**Passive rear-door heat exchanger: product brief**

**Who and why**
- For data rooms adding 20 kW racks that the room's air conditioning cannot carry.
- A water-cooled door replaces the rack's back door. The servers' own fans drive the air; there is no power supply at the door.

**Market**
- 2,000 a year; middle-priced.

**Cooling**
- Take at least 65% of 20 kW at 3,400 m³/h, from 42 °C exhaust, with 30 L/min of water at 18 °C, always above the dew point.
- Air loss at most 20 Pa; water loss at most 48 kPa.

**Site water**
- Treated loop at 6.9 bar; walls must bear three times that. No plain steel, zinc or aluminium may be wetted.
- ISO 7241 series B couplings, 3/4 inch, one of each sex, pushed on by hand with up to 200 N.
- Two hoses from under the floor, 32 mm outside, bend radius 150 mm or more.
- Fill, vent and drain in place.

**Rack**
- 42U, 700 mm wide, about 2,000 mm tall, bayed at 700 mm pitch with the same doors.
- Eight M8 threads, 650 mm apart, at 200, 750, 1,300 and 1,850 mm above the rack's base.
- Keep the 42U opening (1,866.9 mm, starting 60 mm up) clear.
- At most 170 mm behind the rack and 25 mm into it.

**Use**
- Opens beside shut neighbours, far enough for a 19 inch (482.6 mm) panel to pass.
- One-handed release under 30 N; cannot be lifted off without a tool.
- Survives 100 N at the free edge, pushed against its open stop.
- Swapped on a running rack by three people at most. Drained door under 70 kg; whole unit, filled, under 100 kg.
- Fins can be cleaned with the door hung; a 12 mm test finger cannot reach them.

**Design reasoning**

## What the numbers ask for

x runs from the door's outer face into the rack, y from its middle toward the hinge, and z up from the rack's base.

- **Air:** 3,400 m³/h is 0.94 m³/s. It carries about 1.1 kW/K, so 20 kW is a rise of 18 K.
- **Water:** 30 L/min carries 2.1 kW/K, so 20 kW warms it by under 10 K. It enters above the dew point, so no condensate tray is needed.
- **Weight:** I expect 62 kg for the dry door and 5 kg of water, about 660 N on the hinges.
- **Neighbours:** the door is thick, and the next one stands 10 mm away. This governs the hinge.

## Fitting a coil into 170 mm

The coil is 470 mm wide, 1,620 mm high and 92 mm deep, so air meets it at 0.94 / 0.76 = 1.2 m/s. Four staggered rows of copper tube cross aluminium fins at 2.1 mm pitch: 63 m² of fin. Water enters the room-side row and leaves the rack-side row, against the air.

Below the coil is a bay for hoses and couplings. The headers stand in the latch stile. The hoses rise through the sill near the hinge, where they move least. The lower coupling is 162 mm above the sill, so a hose can turn down at 150 mm radius.

## Choices that could have gone otherwise

| Choice | Option | At the brief's limits | Result |
|---|---|---|---|
| Water circuits | 26, one per run of four tubes | 0.30 m/s, Reynolds about 2,900: barely turbulent; 52 header joints | Rejected |
| | 14, most runs joined in pairs | 0.56 m/s, Reynolds about 5,300; 28 header joints | Chosen |
| Hinge pin | At the door's back face, x = 120 | At 90° the outer face stands 96 mm past the rack's side, through the next door | Rejected |
| | Near the outer face, x = 35 | It stands 11 mm past, where the next door's latch edge is chamfered | Chosen |
| Latch | Magnets | The hand must overcome whatever they hold beyond the seal's 60 N, so less than 30 N is left to keep the door shut | Rejected |
| | Hook and lever | The hand only turns the hook down | Chosen |

## Water that vents and drains itself

Each circuit steps down from row to row, and crossovers also lead down. Air therefore rises to the header tops, where there are two vent valves, and water falls to the feet, where there are two drains.

The headers are 25 x 1.2 mm copper, with water at 1.25 m/s. Between tube holes the hoop stress is 0.69 x 22.6 / 2.4 x 60/50 = 8 MPa. The expanded tubes carry 0.69 x 9.03 / 0.77 = 8 MPa. Three times that, 24 MPa, is still far below copper's strength, about 200 MPa even when brazing has softened it.

A steel bulkhead grips both coupling adapters by their flats, so a fitter's push and spanner do not bend the soft headers. Two stays tie the headers to the back panel.

## Opening beside a neighbour

The door is 690 mm wide on a 700 mm frame. Its back latch corner swings 676 mm from the pin and stays just inside the rack's width. The 59 mm chamfer on the latch stile lets the next door's hinge corner pass with about 4 mm to spare at 120°.

At 90° the back panel and handles would still block a 19 inch panel. At 120° they clear it by almost 3 mm, so 16 mm stop pins in curved slots end the swing there.

The lower arm carries the weight 94 mm ahead of the frame. It is 8 mm thick and 76 mm wide at the root: 660 x 94 / 809 = 77 MPa, in S355 steel. The top arm drops over the door's own pin and takes two M8 screws. The door can then rise 2 mm, but would have to rise 15 mm to leave the lower pin.

## Sealing without a heavy latch

The foam seal is 10 mm high in a 7.2 mm gap, squeezed 28%. Its tapered section presses with 5.0 m x 8 mm x 3 kPa = 120 N, half of it on the latch. The hook overlaps the strike by 4.5 mm. Lifting the lever 12° drops it 4 mm clear. Two bumpers take a slam.

## Pieces and how they are made

At 2,000 a year, folded sheet needs no dedicated press tools. The fins and lever repay theirs.

| Pieces | Material | Process | What it asks of the shape |
|---|---|---|---|
| Stiles, cap, sill, pocket, fork, back panel, hatch, hose plate | DC01 steel, mostly 1.5 mm | Laser, folding where needed, powder coat | One fold radius per piece; bend reliefs |
| Guards, louvred panel | DC01, 1.2 mm | Turret punch, powder coat | Repeated holes; webs wider than the sheet is thick |
| Hinge plates, arms, bulkhead | S355, 3 to 8 mm | Laser; pressed seats reamed; bulkhead folded | Room round the seats |
| Adapter frame | S235 tube | Saw, drill, weld, powder coat | Flat seal face |
| Fins | Aluminium, 0.2 mm | Fin press | Collars set the pitch |
| Tube sheets, casing | Galvanised steel, 1.5 mm | Turret or laser, folding | Drawn collars round the tubes |
| Hairpins, bends, headers | Copper | Mandrel bending; headers drilled | Straight ends; tube holes clear of bends |
| Reducers | Copper | Turning | Brazing gap of 0.05 mm a side |
| Adapters, hinge pins | Stainless 304 | Turning | Chamfers, thread run-out |
| Stays, vent bracket, strike | Stainless 304 | Laser; folding for stays and bracket | Flanges long enough to fold |
| Lever | Zinc | Die casting, pin hole reamed | 2° draft, rounded inside corners |

Bought: couplings, valves, bonded seals, bushes, captive screws, clinch nuts, grommets, bumpers and the earth strap's fittings.

## Building it coil first

1. Stack the fins between the tube sheets, rivet the casing, lace in the hairpins and expand them.
2. Braze on bends, headers, stays, adapters and valves. Fit bulkhead and couplings, then pressure-test.
3. Screw on the back panel and handles.
4. Weld and coat the shell, then lift the coil in by its handles.
5. Fit hose plate, hatch, inner guard and seals.
6. Weld and coat the frame, then bolt it to the rack.
7. Fit the lever and its spring, set the door on the lower pin, fit the top arm, connect the earth strap and set the strike.

## Check against the brief

| Target | Verdict |
|---|---|
| 65% of 20 kW | To be tested; estimate 15 kW, or 75% |
| Air loss 20 Pa | To be tested; estimate 15 Pa |
| Water loss 48 kPa | To be tested; estimate 18 kPa |
| Three times 6.9 bar | Tube and header walls met; joints and couplings to be tested |
| Wetted materials | Met: copper, silver braze, stainless, EPDM |
| Couplings and hoses | Met: one of each sex; room for 150 mm radius |
| 200 N coupling push | To be tested; the bulkhead bends at about 150 MPa |
| Fill, vent, drain in place | Met: two vents, two drains |
| Rack fit | Met at nominal sizes: eight M8 positions; 2,012 mm overall height; 1,889 mm between the rails, and the top arm's screw heads end 1 mm above the 42U opening; play in the bolt holes can take half of that, so the welded frame's height tolerance must be set to keep the rest |
| Depth | Met: 149 mm of the 170 allowed behind the rack; handles reach 15 mm of the 25 allowed into it |
| Neighbours, 19 inch panel | Clear at nominal sizes, by about 4 and 3 mm; not yet shown with the tolerances of hinge, stop and frame added up. The 700 mm frame fills its pitch, so it needs a minus tolerance on width |
| Release under 30 N | To be tested; estimate 17 to 24 N |
| No lift-off without a tool | Met |
| 100 N on the open stop | 1.7 kN at the pin; if one hinge plate takes it all, the 4.6 mm of steel beyond its slot bends at 1,680 x 17 / 8 / 14 = 255 MPa, under S355's yield; to be tested |
| Swap by three people | Two hold, one unscrews; to be tested |
| Mass | To be weighed; estimates 62 kg drained door, 79 kg filled unit |
| Cleaning, test finger | Cleaning met: ten screws free the inner guard. Finger not shown: openings are 10 mm wide, but a standard finger's tip tapers and the fins lie only 5 mm behind the guards' faces; work out its reach, and narrow the holes if it touches |
| Middle price | Not costed |

**Trade-offs, and what must change before release**
- The vents are reached through a 786 mm high opening in the latch stile, which leaves copper exposed to knocks. A knocked joint could spray water at 6.9 bar beside a live rack, so the opening needs a flush, removable cover before release.
- The top and bottom circuits are half as long as the others and take more than their share of water.
- An uncoupled door must be drained at once, before trapped water warms and bursts a joint. It has no relief valve and needs one before release, with its outlet led down through the sill, because someone will forget. The model still lacks both the cover and this valve with its outlet.
- In 42 °C exhaust, about a quarter of the heat still reaches the room.

design.py (build123d, millimetres) builds the pieces and their assembly, and ends with product, the parts list, where each made piece names the folder of its shop programs. Its other words: bodies: what moves as one, the first standing still; joins: how the copies of a body hold; joints: a tree, each at 0 in the pose drawn; after: joints that move first; flexible: thin and springy; stops: copies that meet at the end of a range; springs: their two ends; cables: drawn only; order: each copy with the way it comes from, and how far; show: about six seconds of the product at work; stands: false if it is held, hung or bolted down; mounted: what a wall, door or bench holds; hosted: borne by the machine named in part_of; part_of: the larger machine; yearly: how many are made in a year; spec: the ratings, loads, sizes and flows of such a product; tools: tool points with their payload. Part 1 of 2:

FILE: design.py
"""Passive rear-door heat exchanger for a 42U rack of up to 20 kW: water at 6.9 bar, no fans. x points into the rack, y to the hinge."""
from math import atan2, cos, degrees, hypot, radians, sin, tan

from build123d import *
from build123d.topology import SkipClean


# Door shell. Folds have an inside radius of one thickness, but for the stiles' softer ones.
SKIN, PANEL, STILE_R = 1.5, 1.2, 4
HALF, DEPTH, BOTTOM, TOP = 345, 120, 12, 2012
LIP_X, LIP_Y, BAY_Y, STILE_Y = 22, 235, 250, 272  # the recessed middle, and where the stiles' fronts begin
HINGE_BEVEL, LATCH_BEVEL, FLANGE_Y = 20, 59, 305
HINGE_STILE = [(LIP_X, LIP_Y), (LIP_X, BAY_Y), (0, STILE_Y), (0, HALF - HINGE_BEVEL), (HINGE_BEVEL, HALF), (DEPTH, HALF), (DEPTH, FLANGE_Y)]
LATCH_STILE = [(DEPTH, -FLANGE_Y), (DEPTH, -HALF), (LATCH_BEVEL, -HALF), (0, LATCH_BEVEL - HALF), (0, -STILE_Y), (LIP_X, -BAY_Y), (LIP_X, -LIP_Y)]
FRONT_HALF, RAIL_Z, LOUVRE_TOP = BAY_Y - 2, 1950, 260
WINDOW_Z, WINDOW_X = (1210, 1996), (5, 108)
EAVE, NOTCH = 22, (10, 25)
UPSTAND, UPSTAND_HALF = 30, 270
GUARD_HOLES = ((21, 10), (23.5, 12), (20, 138))  # size, pitch, count
BACK_HOLES, BAND = ((43, 10), (46, 12), (10, 132)), 3
LOUVRE, LOUVRE_PITCH, LOUVRES = (440, 22, 9), 27, 8  # length, width, rise
FOOT_AT = (36, -305)  # to set the door down on; hung, it clears the floor by the height of the rack's own feet
HEEL, HEEL_MITRE = 52, 50  # the lower back corner on the latch side is clipped, and the frame behind it mitred

# Coil: four staggered rows, crossed by runs of four tubes that step down half a pitch from row to row
TUBE_D, TUBE_WALL, TUBE_PITCH, ROW_PITCH, ROWS = 9.52, 0.4, 60, 20, 4
COIL_X, COIL_Z, HEAD_Y, TAIL_Y = 35, 300, -220, 250
FIN, FIN_PITCH, FINS, FIN_HOLE = 0.2, 2.1, 223, 9.8
PACK_H, PACKS, PACK_GAP = 180, 9, 0.5  # one fin plate in nine lengths
PACK_L, COIL_TOP = (FINS - 1) * FIN_PITCH + FIN, COIL_Z + PACKS * PACK_H
ROW_X = [COIL_X + ROW_PITCH * (row + 0.5) for row in range(ROWS)]
FIN_OUTLINE = (-9, PACK_GAP / 2, ROWS * ROW_PITCH + 3, PACK_H - PACK_GAP / 2)
FIN_HOLES = [(x - COIL_X, z + TUBE_PITCH * (0.25 if row % 2 else 0.75)) for row, x in enumerate(ROW_X) for z in range(0, PACK_H, TUBE_PITCH)]
RUNS = [[(x, z - row * TUBE_PITCH / 2) for row, x in enumerate(ROW_X)] for z in range(COIL_Z + TUBE_PITCH * 7 // 4, COIL_TOP, TUBE_PITCH)]
SPAN, SLANT = hypot(ROW_PITCH, TUBE_PITCH / 2), degrees(atan2(TUBE_PITCH / 2, ROW_PITCH))
CROSS = (ROW_X[-1] - ROW_X[0], TUBE_PITCH / 2)
CROSSED = [n for n in range(3, len(RUNS) - 1) if n % 4 in (0, 3)]  # these lead on to the run two below: 14 circuits in all
# The outer tubes of the runs, as (run, row): those that enter a header, a crossover and a reducer
TAPPED = [(n, row) for n in range(len(RUNS) - 1) for row, feeder in ((0, n + 2), (-1, n)) if feeder not in CROSSED]
LINKED = [end for n in CROSSED for end in ((n, -1), (n - 2, 0))]
TOPMOST = [(-1, 0), (-1, -1)]
BULLET_D, BELL, BRAZE_GAP, BEND_LEG = 9.03, 6, 0.1, 12
TURN_Y, SHORT_Y, LONG_Y = TAIL_Y + 4, HEAD_Y - 12, -281  # the hairpins' turn, and their legs' ends
SHEET_X, SHEET_FLANGE, TAB, COLLAR_H = 24, 22, 25, 1.5
TORCH_NOTCH = (116, 50)  # from this x and so long, the flange leaves room to braze the return header's top
RIVETS, RIVET_HOLE = [(x, z) for x in (50, 90) for z in (COIL_Z - 14, COIL_TOP + 14)], 4.1
HEADER_D, HEADER_WALL, HEADER_R, HEADER_Y = 25, 1.2, 40, -288
REDUCER_Y, REDUCER_L, REDUCER_SEAT = HEAD_Y - SKIN - 18, 6, 22.8  # a bush in the header's reamed mouth, as far from the sheet as the bells
VENT_D, VENT_WALL, VENT_R, VENT_REACH, VENT_LEG, VENT_TILT, VENT_Y, VENT_IN = 6, 0.8, 12, 60, 24, 20, -253, 9.5
STAY_T, STAY_FOOT, STAY_SCREW, STAY_X, STAY_Y = 3, (20, 24), 16, 28, (-254, -283)  # thickness; the foot's width and length, and its screw from the fold
STAY_Z = [RUNS[n][0][1] - TUBE_PITCH / 4 for n in (13, 21)]  # the lower one is inside the stile
FOOT_L, LEAN_H, SUPPLY_FOOT, RETURN_FOOT = 130, 110, (58, 228), (90, 176)  # high enough for both hoses to turn down at R150
ADAPTER_AF, ADAPTER_L, ADAPTER_BORE, SOCKET_L, DRAIN_AT, CORE_D, CORE_L = 36, 48, 23, 12, 21, 24.7, 21
NECK_D, NECK_L, CLIP_GROOVE_D, CLIP_GROOVE_W, CLIP_EDGE = 35, 8, 33, 1.6, 3  # for a circlip DIN 471 35 x 1.5
KEY_D, KEY_PLAY = 39, 0.4  # turned to this size, the hexagon keeps six flats for the bulkhead
ADAPTER_Y = HEADER_Y + FOOT_L - SOCKET_L
BULKHEAD_T, BULKHEAD_X, BULKHEAD_Y, BULKHEAD_Z, BULKHEAD_TAB = 3, 32, ADAPTER_Y + ADAPTER_L - NECK_L + 0.2, (57, 262, 295), (32, 24)
G34, G34_PITCH, G34_DEPTH, STUD_L, RING_T, COUPLING_BORE = 26.44, 1.814, 16, 15, 2.5, 19  # ISO 228 G3/4
PLUG_L, COUPLER_L = 52, 82  # ISO 7241 series B, 3/4 inch
VALVE_D, VALVE_SOCKET = 8, 6
VENT_END = (ROW_X[0] + VENT_REACH * cos(radians(VENT_TILT)), RUNS[-1][0][1] + VENT_REACH * sin(radians(VENT_TILT)))
BRACKET_Y = VENT_Y - VENT_LEG + 2

# Back of the door
BACK_X, BACK_HALF, BACK_TOP = DEPTH + SKIN, HALF - 5, TOP - 4
M5_CLEAR, CLINCH_HOLE, RIVET_NUT_HOLE, RIVET_NUT_HEAD, WASHER_T, TERMINAL_T = 5.5, 6.4, 7, 1, 0.6, 1.7
M5_WIDE, M5_FLOAT = 6.6, 7.5  # under washers and flanged heads, these take up the scatter of folding and welding
SHEET_SCREW_Y, HANDLE_FEET = (HEAD_Y - 13, TAIL_Y + 13), (1140, 1260)
STILE_SCREWS = [(y, z) for y in (20 - HALF, HALF - 20) for z in (110, 620, *HANDLE_FEET, 1910)]
SILL_SCREWS = [(y, BOTTOM + 12) for y in (-100, 100)]
*COIL_SCREWS, EARTH_SCREW = [(y, z) for y in SHEET_SCREW_Y for z in (COIL_TOP + 13, COIL_Z - 13)]
GUARD_SCREWS = [(y, z) for y in SHEET_SCREW_Y for z in range(COIL_Z + 30, COIL_TOP, 390)]
HANDLE_SCREWS = [(y, z) for y in SHEET_SCREW_Y for z in HANDLE_FEET]  # through the tube sheets' flanges, so that the handles lift the coil itself
STAY_SCREWS = [*((STAY_Y[0] - STAY_FOOT[0] / 2, z + STAY_T / 2 - STAY_SCREW) for z in STAY_Z), (BRACKET_Y + STAY_SCREW, VENT_END[1])]
BULKHEAD_SCREW = (BULKHEAD_Y + 20, BULKHEAD_Z[0] + BULKHEAD_TAB[1] / 2)
BACK_FIELD, BACK_WINDOW, INNER_GUARD, HANDLE_NOTCH = ((HEAD_Y + TAIL_Y) / 2, (COIL_Z + COIL_TOP) / 2), (460, 1596), (516, 1626), (20, 150)
HATCH_Z, HATCH, OPENING, HATCH_RIM, HATCH_SCREW_Y, FERRULE_D = 177, (450, 200), (390, 170), 12, 212, 8
HANDLE_D, HANDLE_R, HANDLE_SPAN, HANDLE_H, HANDLE_TAP, HANDLE_DRILL, HANDLE_WASHER = 10, 15, HANDLE_FEET[1] - HANDLE_FEET[0], 36, 11, 15, 1
HOSE_D, HOSES, HOSE_HOLE, HOSE_PLATE, HOSE_SCREWS = 32, [(62, 190), (62, 242)], (34, 164, 90, 268), (27, 130, 97, 270), [(45, 146), (79, 146)]
HOSE_PLATE_T, GROMMET_HOLE = 2, 40

# Adapter frame and pivot hinges. The door is set on the lower pin; the top arm is then dropped over the door's own pin and screwed down.
RACK_HALF, GAP, FRAME_W, RAIL_W, FRAME_D, FRAME_WALL, FRAME_R = 350, 7.2, 60, 40, 20, 2, 3
FRAME_X, FRAME_Y = BACK_X + GAP, RACK_HALF - FRAME_W / 2
PIVOT, SWING = (35, 326), 120  # the latch edge swings inside the rack's width; fully open, the door clears a 19 inch panel
PLATE_T, ARM_T, NOSE_R = 4, 8, 15
PIN_D, PIN_PLAY, PIN_L, PIN_TAPER, SHOULDER_D, SHOULDER_T, PRESS, WELD_GAP = 12, 0.1, 15, 5, 20, 2, 0.05, 0.2
BUSH_D, BUSH_L, BUSH_FLANGE, BUSH_T = 18, 8, 24, 3
JOURNAL_D, PIN_TOP, LIFT, END_FLOAT = PIN_D - PIN_PLAY, SHOULDER_T + PIN_L, PIN_L + 1, 2  # the door can rise by the end float, and no more
STOP_D, STOP_L, STOP_R, STOP_FROM, STOP_SLOT = 16, 20, 40, -113, 17
STOP_AT = (STOP_R * cos(radians(STOP_FROM)), STOP_R * sin(radians(STOP_FROM)))
PLATE_Z = [BOTTOM + SKIN, TOP - 45.5]  # undersides of the hinge plates
ARM_Z = [PLATE_Z[0] - BUSH_T - SHOULDER_T - ARM_T, PLATE_Z[1] + PLATE_T + SHOULDER_T + END_FLOAT + BUSH_T]
ARM_SLOT = (ARM_Z[1] - 2 * END_FLOAT, ARM_Z[1] + ARM_T + PIN_L)
ARM_SCREWS, ARM_TAIL = (200, 275), (24, 12)  # along the top rail; the tail's width, and its end past the screw
M8, M8_CORE, ARM_WASHER = 8, 6.8, 1.6
FRAME_Z = (ARM_Z[0] + ARM_T, ARM_Z[1])  # 1889 clear between the rails, for the 1866.9 of 42U
RACK_BOLTS, BOLT_Y, BOLT_CLEAR, BOLT_ACCESS, BOLT_WASHER = (200, 750, 1300, 1850), 325, 9, 16, 0.8
SEAL_W, SEAL_CROWN, SEAL_T, SEAL_INSET = 14, 6, 10, 10  # a broad foot and a narrow crown: it presses lightly, and doesn't roll where it wipes
SEAL_Y, SEAL_Z = RACK_HALF - FRAME_W + SEAL_INSET, (FRAME_Z[0] + RAIL_W - SEAL_INSET, FRAME_Z[1] - RAIL_W + SEAL_INSET)  # middles
BUMPER_Z, BUMPER_H = (900, 1200), 6
EARTH_Z, STUD_FLANGE = 220, 1

# Latch; the lever's sizes are from its pin
POCKET_X, POCKET_Y, POCKET_Z = 100, -305, (900, 1100)
LEVER_AT, LEVER_W, LEVER_SWING, HUB_R, DRAFT = (88, -325, 1052), 24, 12, 6.5, 2
WALL_X, HOOK_X = POCKET_X - LEVER_AT[0], FRAME_X - RIVET_NUT_HEAD - LEVER_AT[0] + 0.3
GRIP_X, GRIP_T, GRIP_Z, GRIP_BEVEL = -14, 5.5, (-88, 29), 10
HOOK_W, HOOK_TOP, HOOK_LAND, ARM_TOP, ARM_BOTTOM, NOSE_L = 5, 1.5, 2, -3.5, -12, 16
SLOT_W, SLOT_Z, HOOK_ACCESS, STRIKE_ROOM = 10, (-25, 3), 32, (14, 76)
AXLE_D, AXLE_HOLE, AXLE_HEAD, GROOVE_D, GROOVE_W, FORK_HALF = 6, 6.1, 9, 4, 0.75, 14
SPRING_Z, SPRING_D, SPRING_WIRE, SPRING_FREE, PEG_D, PEG_L = 11.5, 8, 0.9, 24.5, 5.6, 6
SPRING_L = WALL_X - GRIP_X - GRIP_T
STRIKE_T, STRIKE, STRIKE_SCREWS, HOOK_SWEEP = 2, (36, 84), (-30, 30), 3  # the hook comes in on an arc
SLOT_MID = LEVER_AT[2] + sum(SLOT_Z) / 2

POINT = 0.3  # height of a drill's point, for each mm of its diameter
UP = (Align.CENTER, Align.CENTER, Align.MIN)


def beside(path, distance):
    """The path moved to its right."""
    points = [Vector(*p) for p in path]
    sides = [(b - a).cross(Vector(0, 0, 1)).normalized() for a, b in zip(points, points[1:])]
    return [p + (u + v) * distance / (1 + u.dot(v)) for p, u, v in zip(points, sides[:1] + sides, sides + sides[-1:])]


def folded(path, t=SKIN, r=None):
    """Section of a sheet folded along the path, with the metal on its right."""
    face, back, r = beside(path, 0), beside(path, t), r or t
    with BuildSketch() as section:
        Polygon(*back, *face[::-1], align=None)
        for i in range(1, len(path) - 1):
            turns_left = (face[i] - face[i - 1]).cross(face[i + 1] - face[i]).Z > 0
            for corner, radius in zip((face[i], back[i]), (r, r + t) if turns_left else (r + t, r)):
                fillet(section.vertices().sort_by_distance(corner)[0], radius)
    return section.sketch


def cutout(path, low, high):
    """What a stile loses along a stretch of its section, between two heights."""
    with BuildPart() as cut:
        with BuildSketch(Plane.XY.offset(low)):
            Polygon(*beside(path, 2 * SKIN), *beside(path, -SKIN)[::-1], align=None)
        extrude(amount=high - low)
    return cut.part


def rectangle(x0, y0, x1, y1, radius=0, mode=Mode.ADD):
    with Locations(((x0 + x1) / 2, (y0 + y1) / 2)):
        RectangleRounded(abs(x1 - x0), abs(y1 - y0), radius, mode=mode) if radius else Rectangle(abs(x1 - x0), abs(y1 - y0), mode=mode)


def circles(centres, d, mode=Mode.ADD):
    with Locations(list(centres)):
        Circle(d / 2, mode=mode)


def turned(profile):
    """A piece of revolution about z, from (diameter, z) corners."""
    with BuildPart() as piece:
        with BuildSketch(Plane.XZ):
            Polygon(*[(d / 2, z) for d, z in profile], align=None)
        revolve(axis=Axis.Z)
    return piece.part


def bent(corners, radius, d, wall=None):
    with BuildPart() as tube:
        with BuildLine() as path:
            FilletPolyline(*corners, radius=radius)
        with BuildSketch(Plane(corners[0], z_dir=Vector(corners[1]) - Vector(corners[0]))):
            Circle(d / 2)
            if wall:
                Circle(d / 2 - wall, mode=Mode.SUBTRACT)
        sweep(path=path.wire())
    return tube.part


def perforated(outline, centre, holes):
    """A panel with its field of air holes, a band of rows at a time."""
    size, (across, up), (columns, rows) = holes
    with BuildPart() as band:
        with BuildSketch():
            Rectangle(across * columns, up * BAND)
            with GridLocations(across, up, columns, BAND):
                Rectangle(*size, mode=Mode.SUBTRACT)
        extrude(amount=PANEL)
    with BuildPart() as panel, SkipClean():
        with BuildSketch():
            add(outline)
            with Locations(centre):
                Rectangle(across * columns, up * rows, mode=Mode.SUBTRACT)
        extrude(amount=PANEL)
        with Locations(centre), GridLocations(0, up * BAND, 1, rows // BAND):
            add(band.part, clean=False)
    return panel.part


def inside_corner(part, edge):
    normals = [face.normal_at(edge @ 0.5) for face in part.faces() if edge in face.edges()]
    return normals[0].get_angle(normals[-1]) > 10 and part.is_inside(edge @ 0.5 + (normals[0] - normals[-1]) * 0.05)


def hook_slot():
    rectangle(LEVER_AT[1] - SLOT_W / 2, LEVER_AT[2] + SLOT_Z[0], LEVER_AT[1] + SLOT_W / 2, LEVER_AT[2] + SLOT_Z[1], 2)


# ---- Shell


def stile(path, lip, side):
    with BuildPart() as piece:
        with BuildSketch(Plane.XY.offset(BOTTOM + SKIN)):
            add(folded(path, r=STILE_R))
        extrude(amount=TOP - BOTTOM - 2 * SKIN)
        add(cutout(lip, TOP - 3 * SKIN, TOP), mode=Mode.SUBTRACT)  # room for the top cap's fold
        with BuildSketch(Plane.YZ.offset(DEPTH)):
            circles(on_side(STILE_SCREWS, side), CLINCH_HOLE)
        extrude(amount=-SKIN, mode=Mode.SUBTRACT)
    return piece.part


def make_hinge_stile():
    with BuildPart() as piece:
        add(stile(HINGE_STILE, [*HINGE_STILE[:2], (LIP_X - 3, BAY_Y + 3)], 1))
        sweep_of_arm = [(7, HALF - HINGE_BEVEL + 7), *HINGE_STILE[4:]]
        add(cutout(sweep_of_arm, *ARM_SLOT), mode=Mode.SUBTRACT)
    return piece.part


def make_latch_stile():
    def round_corner(front, back):
        return [(back, -HALF), (LATCH_BEVEL, -HALF), (front, LATCH_BEVEL - HALF - front)]

    foot, fold = BOTTOM + SKIN, STILE_R + SKIN
    heel = foot + HEEL - fold
    with BuildPart() as piece:
        add(stile(LATCH_STILE, [(LIP_X - 3, -BAY_Y - 3), *LATCH_STILE[-2:]], -1))
        add(cutout(round_corner(*WINDOW_X), *WINDOW_Z), mode=Mode.SUBTRACT)  # the vents are reached here
        add(cutout(round_corner(LATCH_BEVEL - HALF - POCKET_Y + SKIN, POCKET_X), *POCKET_Z), mode=Mode.SUBTRACT)
        with BuildSketch(Plane.XZ.offset(HALF)):
            Polygon((DEPTH - HEEL, foot), (DEPTH, foot), (DEPTH, heel), (DEPTH - fold, heel), align=None)
        extrude(amount=-fold, mode=Mode.SUBTRACT)
        with BuildSketch(Plane.YZ.offset(DEPTH)):
            Polygon((fold - HALF, foot), (HEEL - HALF, foot), (fold - HALF, heel), align=None)
            hook_slot()
        extrude(amount=-SKIN, mode=Mode.SUBTRACT)
    return piece.part


def make_top_cap():
    eave, relief = DEPTH + EAVE, LIP_X + SKIN
    notch = [(DEPTH, HALF - NOTCH[1]), (DEPTH + NOTCH[0], HALF - NOTCH[1]), (DEPTH + NOTCH[0], BACK_HALF), (eave, BACK_HALF)]
    with BuildPart() as piece:
        with BuildSketch(Plane.XY.offset(TOP)) as plan:
            Polygon((DEPTH - STILE_R - SKIN, -HALF), (eave, -BACK_HALF), *notch[::-1], *HINGE_STILE[5:0:-1], (relief + SKIN, BAY_Y), (relief + SKIN, FRONT_HALF), (relief, FRONT_HALF),
                    (relief, -FRONT_HALF), (relief + SKIN, -FRONT_HALF), (relief + SKIN, -BAY_Y), *LATCH_STILE[5:1:-1], align=None)
            fillet([v for v in plan.vertices() if abs(v.Y) >= STILE_Y and v.X < DEPTH], STILE_R + SKIN)
            fillet(plan.vertices().group_by(Axis.X)[-1], 3)
        extrude(amount=-SKIN)
        with BuildSketch(Plane.XZ):
            add(folded([(LIP_X - SKIN, RAIL_Z), (LIP_X - SKIN, TOP), (relief + SKIN, TOP)]))  # top rail
        extrude(amount=FRONT_HALF, both=True)
    return piece.part


def stop_slot(width):
    """The arc in which the arm's stop pin runs; it ends on the pin with the door fully open."""
    start, end = STOP_FROM - 2, STOP_FROM + SWING - degrees((width - STOP_D) / 2 / STOP_R)
    with BuildSketch() as slot:
        SlotArc(Edge.make_circle(STOP_R, start_angle=start, end_angle=end), width)
    return slot.sketch


def make_sill():
    with BuildPart() as piece:
        with BuildSketch(Plane.XY.offset(BOTTOM)) as plan:
            front = LIP_X - PANEL
            Polygon(*HINGE_STILE[5:1:-1], (front, BAY_Y + PANEL), (front, -BAY_Y - PANEL), *LATCH_STILE[4:0:-1], align=None)
            fillet([v for v in plan.vertices() if abs(v.Y) >= STILE_Y], STILE_R + SKIN)
            Polygon((DEPTH - HEEL, -HALF), (DEPTH, -HALF), (DEPTH, HEEL - HALF), align=None, mode=Mode.SUBTRACT)
            rectangle(DEPTH - 3 * SKIN, -UPSTAND_HALF - 2, DEPTH, UPSTAND_HALF + 2, mode=Mode.SUBTRACT)  # bend reliefs
            rectangle(*HOSE_HOLE, 5, mode=Mode.SUBTRACT)
            circles(HOSE_SCREWS, CLINCH_HOLE, Mode.SUBTRACT)
            with Locations(PIVOT):
                Circle(BUSH_FLANGE / 2 + 1, mode=Mode.SUBTRACT)
                add(stop_slot(STOP_SLOT), mode=Mode.SUBTRACT)
        extrude(amount=SKIN)
        with BuildSketch(Plane.XZ):
            add(folded([(DEPTH, BOTTOM + UPSTAND), (DEPTH, BOTTOM), (DEPTH - 3 * SKIN, BOTTOM)]))
        extrude(amount=UPSTAND_HALF, both=True)
        with BuildSketch(Plane.YZ.offset(DEPTH)):
            circles(SILL_SCREWS, CLINCH_HOLE)
        extrude(amount=-SKIN, mode=Mode.SUBTRACT)
    return piece.part


GUARD_H, LOUVRE_H = RAIL_Z - LOUVRE_TOP, LOUVRE_TOP - BOTTOM - SKIN


def make_guard():
    with BuildSketch() as outline:
        Rectangle(2 * FRONT_HALF, GUARD_H)
    return perforated(outline.sketch, (0, 0), GUARD_HOLES)


def make_louvred_panel():
    length, width, rise = LOUVRE
    with BuildPart() as hood:
        with BuildSketch(Plane.YZ):
            Polygon((-width / 2, 0), (width / 2, 0), (-width / 2, rise), align=None)
        extrude(amount=length / 2, both=True)
        with BuildSketch(Plane.XZ):
            Polygon((-length / 2, 0), (length / 2, 0), (length / 2 - rise, rise), (rise - length / 2, rise), align=None)
        extrude(amount=width, both=True, mode=Mode.INTERSECT)
    with BuildPart() as piece:
        Box(2 * FRONT_HALF, LOUVRE_H, PANEL, align=UP)
        with GridLocations(0, LOUVRE_PITCH, 1, LOUVRES):
            add(Pos(Z=PANEL) * hood.part)
            add(hood.part, mode=Mode.SUBTRACT)
    return piece.part

def hinge_plate(bore):
    inside = beside(HINGE_STILE, SKIN)[2:6]
    with BuildPart() as piece:
        with BuildSketch() as plan:
            Polygon(*[(p.X - PIVOT[0], p.Y - PIVOT[1]) for p in [Vector(DEPTH - SKIN, inside[0].Y), *inside[::-1]]], align=None)
            fillet(plan.vertices(), STILE_R)
            Circle(bore / 2, mode=Mode.SUBTRACT)
            add(stop_slot(STOP_SLOT), mode=Mode.SUBTRACT)
        extrude(amount=PLATE_T)
    return piece.part


def make_hinge_plate():
    return hinge_plate(BUSH_D)


def make_top_hinge_plate():
    return hinge_plate(PIN_D + WELD_GAP)


# ---- Latch


def make_pocket():
    (low, high), side, inside = POCKET_Z, SKIN - HALF, beside(LATCH_STILE, SKIN)
    front = inside[2].X + inside[2].Y - POCKET_Y  # where the wall meets the stile's bevel
    root, seam = POCKET_X - SKIN, POCKET_Y - 0.2
    with BuildPart() as piece:
        with BuildSketch(Plane.XY.offset(low + SKIN)):
            add(folded([(POCKET_X, side), (POCKET_X, POCKET_Y), (root - SKIN, POCKET_Y)]))
        extrude(amount=high - low - 2 * SKIN)
        with BuildSketch(Plane.XZ.offset(-POCKET_Y)):
            rectangle(front, low - SKIN, root, high + SKIN)
        extrude(amount=-SKIN)
        with BuildSketch(Plane.XZ.offset(-side)):
            add(folded([(root - SKIN, low), (POCKET_X, low), (POCKET_X, high), (root - SKIN, high)]))
        extrude(amount=side - POCKET_Y + SKIN)
        with BuildSketch(Plane.XY.offset(low - SKIN), Plane.XY.offset(high)) as floor:
            Polygon((root, side), (root, seam), (front + POCKET_Y - seam, seam), (inside[2].X, side), align=None)
            fillet(floor.vertices().group_by(Axis.Y)[0].sort_by(Axis.X)[0], STILE_R)
        extrude(amount=SKIN)
        with BuildSketch(Plane.YZ.offset(POCKET_X)):
            hook_slot()
        extrude(amount=SKIN, mode=Mode.SUBTRACT)
    return piece.part


def make_fork():
    low, high, ear = SLOT_Z[0] - 6, SPRING_Z + SPRING_D / 2 + 3, HUB_R + 1
    with BuildPart() as piece:
        with BuildSketch(Plane.XY.offset(low)):
            add(folded([(-ear, FORK_HALF), (WALL_X, FORK_HALF), (WALL_X, -FORK_HALF), (-ear, -FORK_HALF)]))
        extrude(amount=high - low)
        with BuildSketch(Plane.XZ) as side:
            Polygon((WALL_X, low), (WALL_X, high), (WALL_X - 8, high), (-ear, ear), (-ear, -ear), (WALL_X - 8, low), align=None)
            fillet(side.vertices().group_by(Axis.X)[0], 5)
            Circle(AXLE_HOLE / 2, mode=Mode.SUBTRACT)
        extrude(amount=FORK_HALF, both=True, mode=Mode.INTERSECT)
        with BuildSketch(Plane.YZ.offset(WALL_X)):
            rectangle(-SLOT_W / 2, SLOT_Z[0], SLOT_W / 2, SLOT_Z[1], 2)
            circles([(0, SPRING_Z)], SPRING_D + 0.5)  # spring seat
        extrude(amount=-SKIN, mode=Mode.SUBTRACT)
    return piece.part


def make_lever(reamed=True):
    """A slam latch, die-cast and parted on its middle plane. Its foot rests on the pocket; its head meets the pocket when it is lifted."""
    (low, high), turn = GRIP_Z, radians(LEVER_SWING)
    head = (WALL_X - high * sin(turn)) / cos(turn)
    bow = [(WALL_X, low), (GRIP_X + GRIP_BEVEL, low), (GRIP_X, low + GRIP_BEVEL), (GRIP_X, high - GRIP_BEVEL), (GRIP_X + GRIP_BEVEL, high), (head, high)]
    with BuildPart() as piece:
        with BuildSketch(Plane.XZ) as grip:
            Polygon(*beside(bow, GRIP_T), *beside(bow, 0)[::-1], align=None)
            fillet(grip.vertices().filter_by_position(Axis.X, GRIP_X, GRIP_X + GRIP_BEVEL + GRIP_T), 3)
        extrude(amount=LEVER_W / 2, both=True, taper=DRAFT)
        with BuildSketch(Plane.XZ):
            Circle(HUB_R)
            rectangle(GRIP_X + 2, -GRIP_T / 2, 0, GRIP_T / 2)
        extrude(amount=LEVER_W / 2, both=True, taper=DRAFT)
        with BuildSketch(Plane.XZ):
            Polygon((GRIP_X + 2, ARM_BOTTOM), (HOOK_X, ARM_BOTTOM), (HOOK_X + NOSE_L, ARM_TOP - 5), (HOOK_X + NOSE_L, ARM_TOP - 3),
                    (HOOK_X + HOOK_LAND, HOOK_TOP), (HOOK_X, HOOK_TOP), (HOOK_X, ARM_TOP), (WALL_X, ARM_TOP), (0, 0), (GRIP_X + 2, 0), align=None)
        extrude(amount=HOOK_W / 2, both=True, taper=DRAFT)
        with BuildSketch(Plane.YZ.offset(GRIP_X + GRIP_T - 1)):
            circles([(0, SPRING_Z)], PEG_D)
        extrude(amount=PEG_L + 1)
        fillet([edge for edge in piece.edges() if inside_corner(piece.part, edge)], 0.5)
        if reamed:
            Cylinder(AXLE_HOLE / 2, 2 * LEVER_W, rotation=(90, 0, 0), mode=Mode.SUBTRACT)
    return piece.part


GROOVE_Z = 2 * FORK_HALF + 0.8
AXLE = [(0, -2), (AXLE_HEAD - 1, -2), (AXLE_HEAD, -1.5), (AXLE_HEAD, 0), (AXLE_D, 0), (AXLE_D, GROOVE_Z), (GROOVE_D, GROOVE_Z), (GROOVE_D, GROOVE_Z + GROOVE_W),
        (AXLE_D, GROOVE_Z + GROOVE_W), (AXLE_D, GROOVE_Z + 2.5), (AXLE_D - 1, GROOVE_Z + 3), (0, GROOVE_Z + 3)]


def make_lever_pin():
    return turned(AXLE)


def make_spring():
    """Seven working coils, drawn as their envelope"""
    bore = SPRING_D - 2 * SPRING_WIRE
    return turned([(bore, 0), (SPRING_D, 0), (SPRING_D, SPRING_L), (bore, SPRING_L)])


def make_strike():
    with BuildPart() as piece:
        with BuildSketch():
            RectangleRounded(*STRIKE, 3)
            rectangle(-SLOT_W / 2, -(SLOT_Z[1] - SLOT_Z[0]) / 2, SLOT_W / 2 + HOOK_SWEEP, ARM_TOP + 0.5 - sum(SLOT_Z) / 2, 1, mode=Mode.SUBTRACT)
            with Locations([(0, z) for z in STRIKE_SCREWS]):
                SlotCenterToCenter(4, M5_CLEAR, rotation=90, mode=Mode.SUBTRACT)  # to set its height
        extrude(amount=STRIKE_T)
    return piece.part


# ---- Coil


def make_fin_pack():
    with BuildPart() as air_gap:
        with BuildSketch(Plane.XY.offset(FIN)):
            rectangle(*FIN_OUTLINE)
            circles(FIN_HOLES, FIN_HOLE + 2 * FIN, Mode.SUBTRACT)  # the collars set the pitch
        extrude(amount=FIN_PITCH - FIN)
    with BuildPart() as piece:
        with BuildSketch():
            rectangle(*FIN_OUTLINE)
            circles(FIN_HOLES, FIN_HOLE, Mode.SUBTRACT)
        extrude(amount=PACK_L)
        with Locations([(0, 0, i * FIN_PITCH) for i in range(FINS - 1)]):
            add(air_gap.part, mode=Mode.SUBTRACT, clean=False)
    return piece.part


def u_tube(first, second, turn, span=SPAN):
    """Two legs along y, from the ends first and second to a half circle at turn."""
    out = span / 2 if turn > first else -span / 2
    with BuildPart() as tube:
        with BuildLine() as path:
            Line((0, first), (0, turn))
            ThreePointArc((0, turn), (span / 2, turn + out), (span, turn))
            Line((span, turn), (span, second))
        with BuildSketch(Plane.XZ.offset(-first)):
            Circle(TUBE_D / 2)
            Circle(TUBE_D / 2 - TUBE_WALL, mode=Mode.SUBTRACT)
        sweep(path=path.wire())
    return tube.part


def make_hairpin(end=LONG_Y):
    """As it is after lacing: both legs expanded into the collars, and a short leg belled for its bend."""
    bore, seat, short = TUBE_D - 2 * TUBE_WALL, TUBE_D + BRAZE_GAP, TURN_Y - SHORT_Y
    bell = [(seat + 2 * TUBE_WALL, short + 1), (seat + 2 * TUBE_WALL, short + 1 + BELL), (seat, short + 1 + BELL), (seat, short + 1)]
    with BuildPart() as piece:
        add(u_tube(TURN_Y - 1, TURN_Y - 1, TURN_Y))
        for x, length in ((0, TURN_Y - end), (SPAN, short)):
            with Locations(Plane((x, TURN_Y, 0), z_dir=(0, -1, 0))):
                add(turned([(BULLET_D, 2), (bore, 1), (TUBE_D, 1), (FIN_HOLE, 2), (FIN_HOLE, length), *(bell if length == short else []), (BULLET_D, length)]))
    return piece.part


TOP_LEG_Y = REDUCER_Y - REDUCER_L - 1


def make_top_hairpin():
    return make_hairpin(TOP_LEG_Y)


def make_short_hairpin():
    return make_hairpin(SHORT_Y)


def make_return_bend():
    return u_tube(0, 0, -BEND_LEG)


def make_crossover():
    return u_tube(0, 0, -BEND_LEG, hypot(*CROSS))


def on_side(places, side):
    return [at for at in places if at[0] * side > 0]


def sheet_nuts(side):
    return on_side([*COIL_SCREWS, EARTH_SCREW, *GUARD_SCREWS], side)


def tube_sheet(y, side):
    path, tubes = [(SHEET_X, y), (DEPTH, y), (DEPTH, y + side * SHEET_FLANGE)][::-side], [tube for run in RUNS for tube in run]
    with BuildPart() as piece:
        with BuildSketch(Plane.XY.offset(COIL_Z - TAB)):
            add(folded(path))
        extrude(amount=COIL_TOP - COIL_Z + 2 * TAB)
        with BuildSketch(Plane.XZ.offset(-y)):
            circles(tubes, FIN_HOLE + SKIN)  # drawn collars, so that no cut edge bears on a tube
        extrude(amount=-side * (SKIN + COLLAR_H))
        with BuildSketch(Plane.XZ.offset(-y)):
            circles(tubes, FIN_HOLE)
            circles(RIVETS, RIVET_HOLE)
        extrude(amount=-side * (SKIN + COLLAR_H), mode=Mode.SUBTRACT)
        with BuildSketch(Plane.YZ.offset(DEPTH)):
            circles(sheet_nuts(side), CLINCH_HOLE)
            circles(on_side(HANDLE_SCREWS, side), M5_WIDE)
        extrude(amount=-SKIN, mode=Mode.SUBTRACT)
    return piece.part


def make_header_sheet():
    (x, length), z = TORCH_NOTCH, RUNS[-1][-1][1]
    with BuildPart() as piece:
        add(tube_sheet(HEAD_Y, -1))
        with BuildSketch(Plane.XZ.offset(-HEAD_Y)):
            rectangle(x, z - length / 2, DEPTH, z + length / 2)
        extrude(amount=SHEET_FLANGE, mode=Mode.SUBTRACT)
    return piece.part


def make_hairpin_sheet():
    return tube_sheet(TAIL_Y, 1)


def make_casing_plate():
    half = (TAIL_Y - HEAD_Y) / 2
    with BuildPart() as piece:
        with BuildSketch(Plane.YZ.offset(SHEET_X)):
            add(folded([(half, TAB), (half, 0), (-half, 0), (-half, TAB)]))
        extrude(amount=DEPTH - SHEET_X)
        with BuildSketch(Plane.XZ):
            circles([(x, z - COIL_TOP) for x, z in RIVETS if z > COIL_TOP], RIVET_HOLE)
        extrude(amount=half, both=True, mode=Mode.SUBTRACT)
    return piece.part


def header_path(row, foot):
    """Down from the reducer, leaning in below the coil, then along the hose bay."""
    (x, top), (foot_x, foot_z) = RUNS[-1][row], foot
    return [(x, REDUCER_Y, top), (x, HEADER_Y, top), (x, HEADER_Y, foot_z + LEAN_H), (foot_x, HEADER_Y, foot_z), (foot_x, HEADER_Y + FOOT_L, foot_z)]


def taps(row):
    return [RUNS[n][row] for n, tapped in TAPPED if tapped == row]


def vent_port(row):
    """Where air leaves a header's top, and the port's size: the supply has a line that leads back to its valve, the return has the valve itself."""
    (x, z), (tilt, d) = RUNS[-1][row], (90, VALVE_D) if row else (VENT_TILT, VENT_D)
    return Plane((x, VENT_Y, z), x_dir=(0, -1, 0), z_dir=(cos(radians(tilt)), 0, sin(radians(tilt)))), d + BRAZE_GAP


def header(row, foot):
    port, port_d = vent_port(row)
    with BuildPart() as piece:
        add(bent(header_path(row, foot), HEADER_R, HEADER_D, HEADER_WALL))
        with BuildSketch(Plane.XZ.offset(-HEADER_Y)):
            circles(taps(row), LEG_HOLE)
        extrude(amount=-HEADER_D / 2, mode=Mode.SUBTRACT)
        with BuildSketch(Plane.XZ.offset(-REDUCER_Y)):
            circles([RUNS[-1][row]], REDUCER_SEAT)
        extrude(amount=REDUCER_L, mode=Mode.SUBTRACT)
        with Locations(port):
            Cylinder(port_d / 2, HEADER_D, align=UP, mode=Mode.SUBTRACT)
    return piece.part


def make_supply_header():
    return header(0, SUPPLY_FOOT)


def make_return_header():
    return header(-1, RETURN_FOOT)


REDUCER_D, LEG_HOLE = REDUCER_SEAT - BRAZE_GAP, FIN_HOLE + BRAZE_GAP
REDUCER = [(REDUCER_D, 0), (REDUCER_D, REDUCER_L - 0.5), (REDUCER_D - 1, REDUCER_L)]


def make_reducer():
    return turned([(LEG_HOLE, 0), *REDUCER, (LEG_HOLE, REDUCER_L)])


VENT_PATH = [(0, 0, VENT_IN), (0, 0, VENT_REACH), (VENT_LEG, 0, VENT_REACH)]


def make_vent_line():
    return bent(VENT_PATH, VENT_R, VENT_D, VENT_WALL)


def make_vent_bracket():
    """Holds the valve at the end of the vent line against the purge tool's push"""
    (width, length), x = STAY_FOOT, VENT_END[0]
    with BuildPart() as piece:
        with BuildSketch():
            add(folded([(DEPTH, BRACKET_Y + length), (DEPTH, BRACKET_Y), (x - width / 2, BRACKET_Y)], STAY_T))
        extrude(amount=width / 2, both=True)
        with BuildSketch(Plane.XZ.offset(-BRACKET_Y)):
            circles([(x, 0)], VALVE_D + BRAZE_GAP)
        extrude(amount=-STAY_T, mode=Mode.SUBTRACT)
        with BuildSketch(Plane.YZ.offset(DEPTH)):
            circles([(BRACKET_Y + STAY_SCREW, 0)], 5)  # M5
        extrude(amount=-STAY_T, mode=Mode.SUBTRACT)
    return piece.part


def make_header_stay():
    """Saddles both headers and ties them to the back panel, so that a knock doesn't bend the hairpins' legs."""
    (width, length), (inner, outer), top, neck = STAY_FOOT, STAY_Y, STAY_T / 2, ROW_X[-1] + STAY_T
    with BuildPart() as piece:
        with BuildSketch(Plane.XZ.offset(-inner)):
            add(folded([(neck, top), (DEPTH, top), (DEPTH, top - length)], STAY_T))
        extrude(amount=width)
        with BuildSketch(Plane.XY.offset(-top)):
            rectangle(STAY_X, inner, neck, outer)
            circles([(ROW_X[row], HEADER_Y) for row in (0, -1)], HEADER_D + BRAZE_GAP, Mode.SUBTRACT)
        extrude(amount=STAY_T)
        with BuildSketch(Plane.YZ.offset(DEPTH)):
            circles([(inner - width / 2, top - STAY_SCREW)], 5)  # M5
        extrude(amount=-STAY_T, mode=Mode.SUBTRACT)
    return piece.part


NECK_Z, CLIP_Z = ADAPTER_L - NECK_L, ADAPTER_L - CLIP_EDGE - CLIP_GROOVE_W


def make_adapter():
    neck = [(KEY_D, NECK_Z), (KEY_D, CLIP_Z), (CLIP_GROOVE_D, CLIP_Z), (CLIP_GROOVE_D, CLIP_Z + CLIP_GROOVE_W), (NECK_D, CLIP_Z + CLIP_GROOVE_W), (NECK_D, ADAPTER_L)]
    with BuildPart() as piece:
        with BuildSketch():
            RegularPolygon(ADAPTER_AF / 2, 6, major_radius=False)
        extrude(amount=ADAPTER_L)
        add(turned([(0, 0), (ADAPTER_AF, 0), (ADAPTER_AF + 8, 4), (ADAPTER_AF + 8, NECK_Z), *neck, (0, ADAPTER_L)]), mode=Mode.INTERSECT)
        Cylinder(ADAPTER_BORE / 2, ADAPTER_L, align=UP, mode=Mode.SUBTRACT)
        Cylinder((HEADER_D + BRAZE_GAP) / 2, SOCKET_L, align=UP, mode=Mode.SUBTRACT)
        with Locations((0, 0, ADAPTER_L - CORE_L)):
            Cylinder(CORE_D / 2, CORE_L, align=UP, mode=Mode.SUBTRACT)
        with Locations((0, 0, ADAPTER_L - G34_DEPTH)):
            Cylinder(G34 / 2, G34_DEPTH, align=UP, mode=Mode.SUBTRACT)
        with Locations(Plane((0, 0, DRAIN_AT), z_dir=(0, 1, 0))):
            Cylinder((VALVE_D + BRAZE_GAP) / 2, ADAPTER_AF, align=UP, mode=Mode.SUBTRACT)
    return piece.part


def make_bulkhead():
    """Holds both adapters by their flats, so that the couplings' push and torque stay off the soft headers."""
    (low, step, high), t, seat = BULKHEAD_Z, BULKHEAD_T, HEAD_Y + SKIN
    with BuildSketch() as keyed:
        RegularPolygon((ADAPTER_AF + KEY_PLAY) / 2, 6, major_radius=False)
        Circle((KEY_D + KEY_PLAY) / 2, mode=Mode.INTERSECT)
    with BuildPart() as piece:
        with BuildSketch(Plane.YZ.offset(BULKHEAD_X)):
            add(folded([(BULKHEAD_Y, low), (BULKHEAD_Y, step), (seat, step), (seat, high)], t))
        extrude(amount=DEPTH - 2 * t - BULKHEAD_X)
        with BuildSketch(Plane.XY.offset(low)):
            add(folded([(DEPTH, BULKHEAD_Y + BULKHEAD_TAB[0]), (DEPTH, BULKHEAD_Y), (DEPTH - 3 * t, BULKHEAD_Y)], t))
        extrude(amount=BULKHEAD_TAB[1])
        with BuildSketch(Plane.XZ.offset(-BULKHEAD_Y)):
            with Locations(SUPPLY_FOOT, RETURN_FOOT):
                add(keyed.sketch)
        extrude(amount=-t, mode=Mode.SUBTRACT)
        with BuildSketch(Plane.XZ.offset(-seat)):
            circles([(x, z) for x, z in RIVETS if z < COIL_Z], RIVET_HOLE)
        extrude(amount=-t, mode=Mode.SUBTRACT)
        with BuildSketch(Plane.YZ.offset(DEPTH)):
            circles([BULKHEAD_SCREW], CLINCH_HOLE)
        extrude(amount=-t, mode=Mode.SUBTRACT)
    return piece.part


# ---- Back of the door


BACK_NOTCH = (PIVOT[1] + STOP_AT[1] - NOSE_R - 4, ARM_SLOT[0])
BACK_HEEL = [(HEEL - HALF, BOTTOM), (-BACK_HALF, BOTTOM + HEEL - HALF + BACK_HALF)]
HATCH_SCREWS = [(side * HATCH_SCREW_Y, HATCH_Z) for side in (-1, 1)]
FIXINGS = [*COIL_SCREWS, BULKHEAD_SCREW, *STAY_SCREWS]


def make_back_panel():
    """It carries the coil, closes the backs of both stiles, and stays on in service. The sill's screws and the earth screw place it; the others float."""
    with BuildPart() as piece:
        with BuildSketch():
            rectangle(-BACK_HALF, BOTTOM, BACK_HALF, BACK_TOP)
            rectangle(*BACK_NOTCH, BACK_HALF, BACK_TOP, mode=Mode.SUBTRACT)
            Polygon((-BACK_HALF, BOTTOM), *BACK_HEEL, align=None, mode=Mode.SUBTRACT)
            for at, size in ((BACK_FIELD, BACK_WINDOW), ((0, HATCH_Z), OPENING), ((LEVER_AT[1], SLOT_MID), STRIKE_ROOM)):
                with Locations(at):
                    RectangleRounded(*size, 3, mode=Mode.SUBTRACT)
            circles([*SILL_SCREWS, EARTH_SCREW], M5_CLEAR, Mode.SUBTRACT)
            circles([*STILE_SCREWS, *GUARD_SCREWS, *FIXINGS], M5_FLOAT, Mode.SUBTRACT)
            circles(HANDLE_SCREWS, M5_WIDE, Mode.SUBTRACT)
            circles(HATCH_SCREWS, CLINCH_HOLE, Mode.SUBTRACT)
        extrude(amount=SKIN)
    return piece.part

HANDLE_NOTCHES = [(BACK_FIELD[0] + side * (INNER_GUARD[0] - HANDLE_NOTCH[0]) / 2, sum(HANDLE_FEET) / 2) for side in (-1, 1)]


def make_inner_guard():
    """It comes off the hung door by itself, to clean the fins."""
    with BuildSketch() as outline:
        with Locations(BACK_FIELD):
            Rectangle(*INNER_GUARD)
        with Locations(HANDLE_NOTCHES):
            Rectangle(*HANDLE_NOTCH, mode=Mode.SUBTRACT)
        circles(GUARD_SCREWS, M5_FLOAT, Mode.SUBTRACT)
    return perforated(outline.sketch, BACK_FIELD, BACK_HOLES)


def make_hatch():
    half = HATCH[1] / 2
    with BuildPart() as piece:
        with BuildSketch(Plane.YZ):
            add(folded([(half, HATCH_RIM), (half, 0), (-half, 0), (-half, HATCH_RIM)], PANEL))
        extrude(amount=HATCH[0] / 2, both=True)
        with Locations([(y, 0) for y, _ in HATCH_SCREWS]):
            Hole(FERRULE_D / 2)
    return piece.part


def make_hose_plate():
    """One slot takes the site's two 3/4 inch hoses. It opens toward the hinge, so the plate slides off them along the sill, to the hatch."""
    x, y = HOSES[0]
    with BuildPart() as piece:
        with BuildSketch():
            rectangle(*HOSE_PLATE, 4)
            rectangle(x - HOSE_D / 2, y, x + HOSE_D / 2, HOSE_PLATE[3], mode=Mode.SUBTRACT)
            circles(HOSES, GROMMET_HOLE, Mode.SUBTRACT)
            circles(HOSE_SCREWS, FERRULE_D, Mode.SUBTRACT)
        extrude(amount=HOSE_PLATE_T)
    return piece.part


HANDLE_PATH = [(0, -HANDLE_SPAN / 2, 0), (0, -HANDLE_SPAN / 2, HANDLE_H), (0, HANDLE_SPAN / 2, HANDLE_H), (0, HANDLE_SPAN / 2, 0)]


def make_handle():
    with BuildPart() as piece:
        add(bent(HANDLE_PATH, HANDLE_R, HANDLE_D))
        with Locations(HANDLE_PATH[0], HANDLE_PATH[-1]):
            add(turned([(0, 0), (5, 0), (5, HANDLE_TAP), (4.2, HANDLE_TAP), (4.2, HANDLE_DRILL), (0, HANDLE_DRILL + POINT * 4.2)]), mode=Mode.SUBTRACT)  # M5
    return piece.part


SIDE_SEAL_L, END_SEAL_L = SEAL_Z[1] - SEAL_Z[0], 2 * SEAL_Y
SEAL = [(-SEAL_W / 2, 0), (SEAL_W / 2, 0), (SEAL_CROWN / 2, SEAL_T), (-SEAL_CROWN / 2, SEAL_T)]


def seal(length):
    with BuildPart() as piece:
        with BuildSketch(Plane.XZ):
            Polygon(*SEAL, align=None)
        extrude(amount=length / 2 + SEAL_W, both=True)
        for end in (-1, 1):
            split(bisect_by=Plane((0, end * length / 2, 0), z_dir=(1, -end, 0)))  # mitre
    return piece.part


def make_side_seal():
    return seal(SIDE_SEAL_L)


def make_end_seal():
    return seal(END_SEAL_L)


# ---- Adapter frame for racks 700 wide, bayed or alone. No standard fixes a rack's door holes: it takes M8 bolts, 650 apart.


def frame_tube(width, start, end, holes):
    """holes: (mouth, way in, diameter) of each hole through one wall."""
    with BuildPart() as piece:
        with BuildSketch(Plane.XY.offset(start)):
            RectangleRounded(FRAME_D, width, FRAME_R)
            RectangleRounded(FRAME_D - 2 * FRAME_WALL, width - 2 * FRAME_WALL, FRAME_R - FRAME_WALL, mode=Mode.SUBTRACT)
        extrude(amount=end - start)
        for mouth, way, d in holes:
            with Locations(Plane(mouth, z_dir=way)):
                Cylinder(d / 2, FRAME_WALL, align=UP, mode=Mode.SUBTRACT)
    return piece.part


def upright_holes(side):
    bolt, hook, front = side * (BOLT_Y - FRAME_Y), LEVER_AT[1] + FRAME_Y, -FRAME_D / 2
    holes = [((-front, bolt, z), (-1, 0, 0), BOLT_CLEAR) for z in RACK_BOLTS] + [((front, bolt, z), (1, 0, 0), BOLT_ACCESS) for z in RACK_BOLTS]
    if side > 0:
        return holes
    return holes + [((front, hook, SLOT_MID), (1, 0, 0), HOOK_ACCESS)] + [((front, hook, SLOT_MID + z), (1, 0, 0), RIVET_NUT_HOLE) for z in STRIKE_SCREWS]


def make_hinge_upright():
    return frame_tube(FRAME_W, *FRAME_Z, upright_holes(1))


MITRE_Z = FRAME_Z[0] + FRAME_W / 2 * tan(radians(HEEL_MITRE))


def make_latch_upright():
    with BuildPart() as piece:
        add(frame_tube(FRAME_W, *FRAME_Z, upright_holes(-1)))
        split(bisect_by=Plane(Pos(Z=MITRE_Z) * Rot(X=-HEEL_MITRE)))
    return piece.part


RAIL_HALF = RACK_HALF - FRAME_W
RAIL_HOLES = [((0, side * RAIL_W / 2, -y), (0, -side, 0), d) for side, d in ((1, BOLT_CLEAR), (-1, M8)) for y in ARM_SCREWS]


def make_frame_rail():
    """The top arm's waisted screws pass through it from below; the thread in its lower wall keeps them captive. In the lower rail the holes are weld vents."""
    return frame_tube(RAIL_W, -RAIL_HALF, RAIL_HALF, RAIL_HOLES)


ARM_TAPS = [(FRAME_X + FRAME_D / 2 - PIVOT[0], y - PIVOT[1]) for y in ARM_SCREWS]


def hinge_arm(bore, tail=False):
    root, inner, outer = FRAME_X - PIVOT[0], STOP_AT[1] - NOSE_R, RACK_HALF - PIVOT[1]
    with BuildPart() as piece:
        with BuildSketch() as plan:
            with Locations((STOP_AT[0] / 2, STOP_AT[1] / 2)):
                SlotCenterToCenter(STOP_R, 2 * NOSE_R, rotation=STOP_FROM)
            Polygon(STOP_AT, (STOP_AT[0], inner), (root + FRAME_D, inner), (root + FRAME_D, outer), (root, outer), (0, NOSE_R), (0, 0), align=None)
            if tail:
                corner = (root + FRAME_D - ARM_TAIL[0], inner)
                rectangle(*corner, root + FRAME_D, ARM_TAPS[0][1] - ARM_TAIL[1])
                fillet([plan.vertices().sort_by_distance(corner)[0], *plan.vertices().group_by(Axis.Y)[0]], 4)
                circles(ARM_TAPS, M8, Mode.SUBTRACT)
            Circle(bore / 2, mode=Mode.SUBTRACT)
            circles([STOP_AT], STOP_D + WELD_GAP, Mode.SUBTRACT)
        extrude(amount=ARM_T)
    return piece.part


def make_hinge_arm():
    return hinge_arm(PIN_D)


def make_top_hinge_arm():
    return hinge_arm(BUSH_D, tail=True)


PIN = [(0, -ARM_T), (PIN_D - 1, -ARM_T), (PIN_D + PRESS, 0.8 - ARM_T), (PIN_D + PRESS, 0), (SHOULDER_D, 0), (SHOULDER_D, SHOULDER_T),
       (JOURNAL_D, SHOULDER_T), (JOURNAL_D, PIN_TOP - PIN_TAPER), (PIN_D / 2, PIN_TOP), (0, PIN_TOP)]


def make_hinge_pin():
    return turned(PIN)


def make_stop_pin():
    return turned([(0, 0), (STOP_D, 0), (STOP_D, STOP_L), (0, STOP_L)])


# ---- Bought parts


def ring(bore, d, height):
    return turned([(bore, 0), (d, 0), (d, height), (bore, height)])


def button_screw(d, length, head, height):
    return turned([(0, -length), (d - 1.2, -length), (d, 0.6 - length), (d, 0), (head, 0), (head, 0.4), (0.8 * head, 0.7 * height), (0.4 * head, height), (0, height)])


def make_screw():
    return button_screw(5, 8, 9.5, 2.75)


def make_flange_screw():
    return turned([(0, -8), (3.8, -8), (5, -7.4), (5, 0), (11.8, 0), (11.8, 1), (9, 1), (7.2, 2.1), (3.8, 2.75), (0, 2.75)])


def make_handle_screw():
    return button_screw(5, 12, 9.5, 2.75)


def make_arm_screw():
    return turned([(0, -50), (M8_CORE, -50), (M8, -49.4), (M8, -38), (5.5, -36.8), (5.5, 0), (13, 0), (13, 7.2), (11.6, 8), (0, 8)])


def make_weld_stud():
    return turned([(0, 0), (6.5, 0), (6.5, 0.75), (6, STUD_FLANGE), (4.47, STUD_FLANGE), (4.47, 2), (5, 2), (5, 11.5), (4, 12), (0, 12)])


def make_nut():
    with BuildPart() as piece:
        with BuildSketch():
            RegularPolygon(4, 6, major_radius=False)
        extrude(amount=4.7)
        add(turned([(5, 0), (8, 0), (9.7, 0.5), (9.7, 4.2), (8, 4.7), (5, 4.7)]), mode=Mode.INTERSECT)
    return piece.part


def make_frame_screw():
    return button_screw(5, 16, 9.5, 2.75)


def make_rack_bolt():
    return button_screw(8, 16, 14, 4.4)


def make_clinch_nut():
    return turned([(5, -0.9), (CLINCH_HOLE, -0.9), (CLINCH_HOLE, 0), (8.7, 0), (8.7, 2), (5, 2)])


def make_rivet_nut():
    """The collar that setting raises behind the wall is left off"""
    return turned([(5, -11.9), (6.9, -11.9), (6.9, -2.5), (RIVET_NUT_HOLE, -2.5), (RIVET_NUT_HOLE, 0), (10, 0), (10, RIVET_NUT_HEAD), (5.6, RIVET_NUT_HEAD), (5.6, -6.4), (5, -6.4)])


def make_toothed_washer():
    """Pressed flat, its teeth left off"""
    return ring(5.3, 10, WASHER_T)


def make_rivet(grip=2 * SKIN):
    return turned([(0, -grip - 2), (4, -grip - 2), (7, -grip), (4, -grip), (4, 0), (7, 0), (4, 2), (0, 2)])


def make_bulkhead_rivet():
    return make_rivet(2 * SKIN + BULKHEAD_T)


def make_grommet():
    flange = 2.2
    with BuildPart() as piece:
        with Locations((0, 0, flange / 2), (0, 0, -HOSE_PLATE_T - flange / 2)):
            Cylinder(24, flange)
        fillet(piece.edges(), 0.4 * flange)
        with Locations((0, 0, -HOSE_PLATE_T)):
            Cylinder(GROMMET_HOLE / 2, HOSE_PLATE_T, align=UP)
        Hole(HOSE_D / 2)
        fillet(piece.edges(Select.LAST).filter_by(GeomType.CIRCLE), 0.2 * flange)
    return piece.part


def make_ferrule():
    knurl = FERRULE_D + 0.08
    return turned([(6, 0), (knurl, 0), (knurl, PANEL), (11, PANEL), (11, 8), (6, 8)])


def make_captive_screw():
    return turned([(0, -6), (5, -6), (5, 8), (16, 8), (16, 15), (14, 16), (0, 16)])


def make_bush():
    with BuildPart() as bush:
        with Locations((0, 0, BUSH_T - BUSH_L)):
            Cylinder((BUSH_D + 0.04) / 2, BUSH_L, align=UP)  # s7
        Cylinder(BUSH_FLANGE / 2, BUSH_T, align=UP)
        Cylinder(PIN_D / 2, 3 * BUSH_L, mode=Mode.SUBTRACT)
        rims = bush.edges().filter_by(GeomType.CIRCLE).group_by(Axis.Z)
        chamfer(rims[0] + rims[-1], 0.4)
    return bush.part


def make_circlip():
    with BuildPart() as piece:
        with BuildSketch():
            circles([(0, 0.8)], 39.2)
            rectangle(-7.5, -21, 7.5, -10)
            Circle(CLIP_GROOVE_D / 2, mode=Mode.SUBTRACT)
            rectangle(-2.5, -23, 2.5, 0, mode=Mode.SUBTRACT)
            circles([(-5, -18.7), (5, -18.7)], 2.5, Mode.SUBTRACT)
        extrude(amount=1.5)
    return piece.part


def make_clip():
    with BuildPart() as piece:
        add(ring(GROOVE_D, 9, 0.7))
        Box(9, 3.3, 2, align=(Align.MIN, Align.CENTER, Align.CENTER), mode=Mode.SUBTRACT)
    return piece.part


def make_foot(height=BOTTOM):
    return turned([(0, -height), (16.8, -height), (20, 0), (0, 0)])


def make_valve():
    seat = VENT_D + BRAZE_GAP
    return turned([(seat, 0), (VALVE_D, 0), (VALVE_D, 12), (11, 12), (11, 18), (12.5, 18), (12.5, 27), (10, 29), (0, 29), (0, 10), (4, 10), (4, VALVE_SOCKET), (seat, VALVE_SOCKET)])


def make_sealing_ring():
    """Steel ring and rubber lip as one"""
    return ring(27, 35, RING_T)
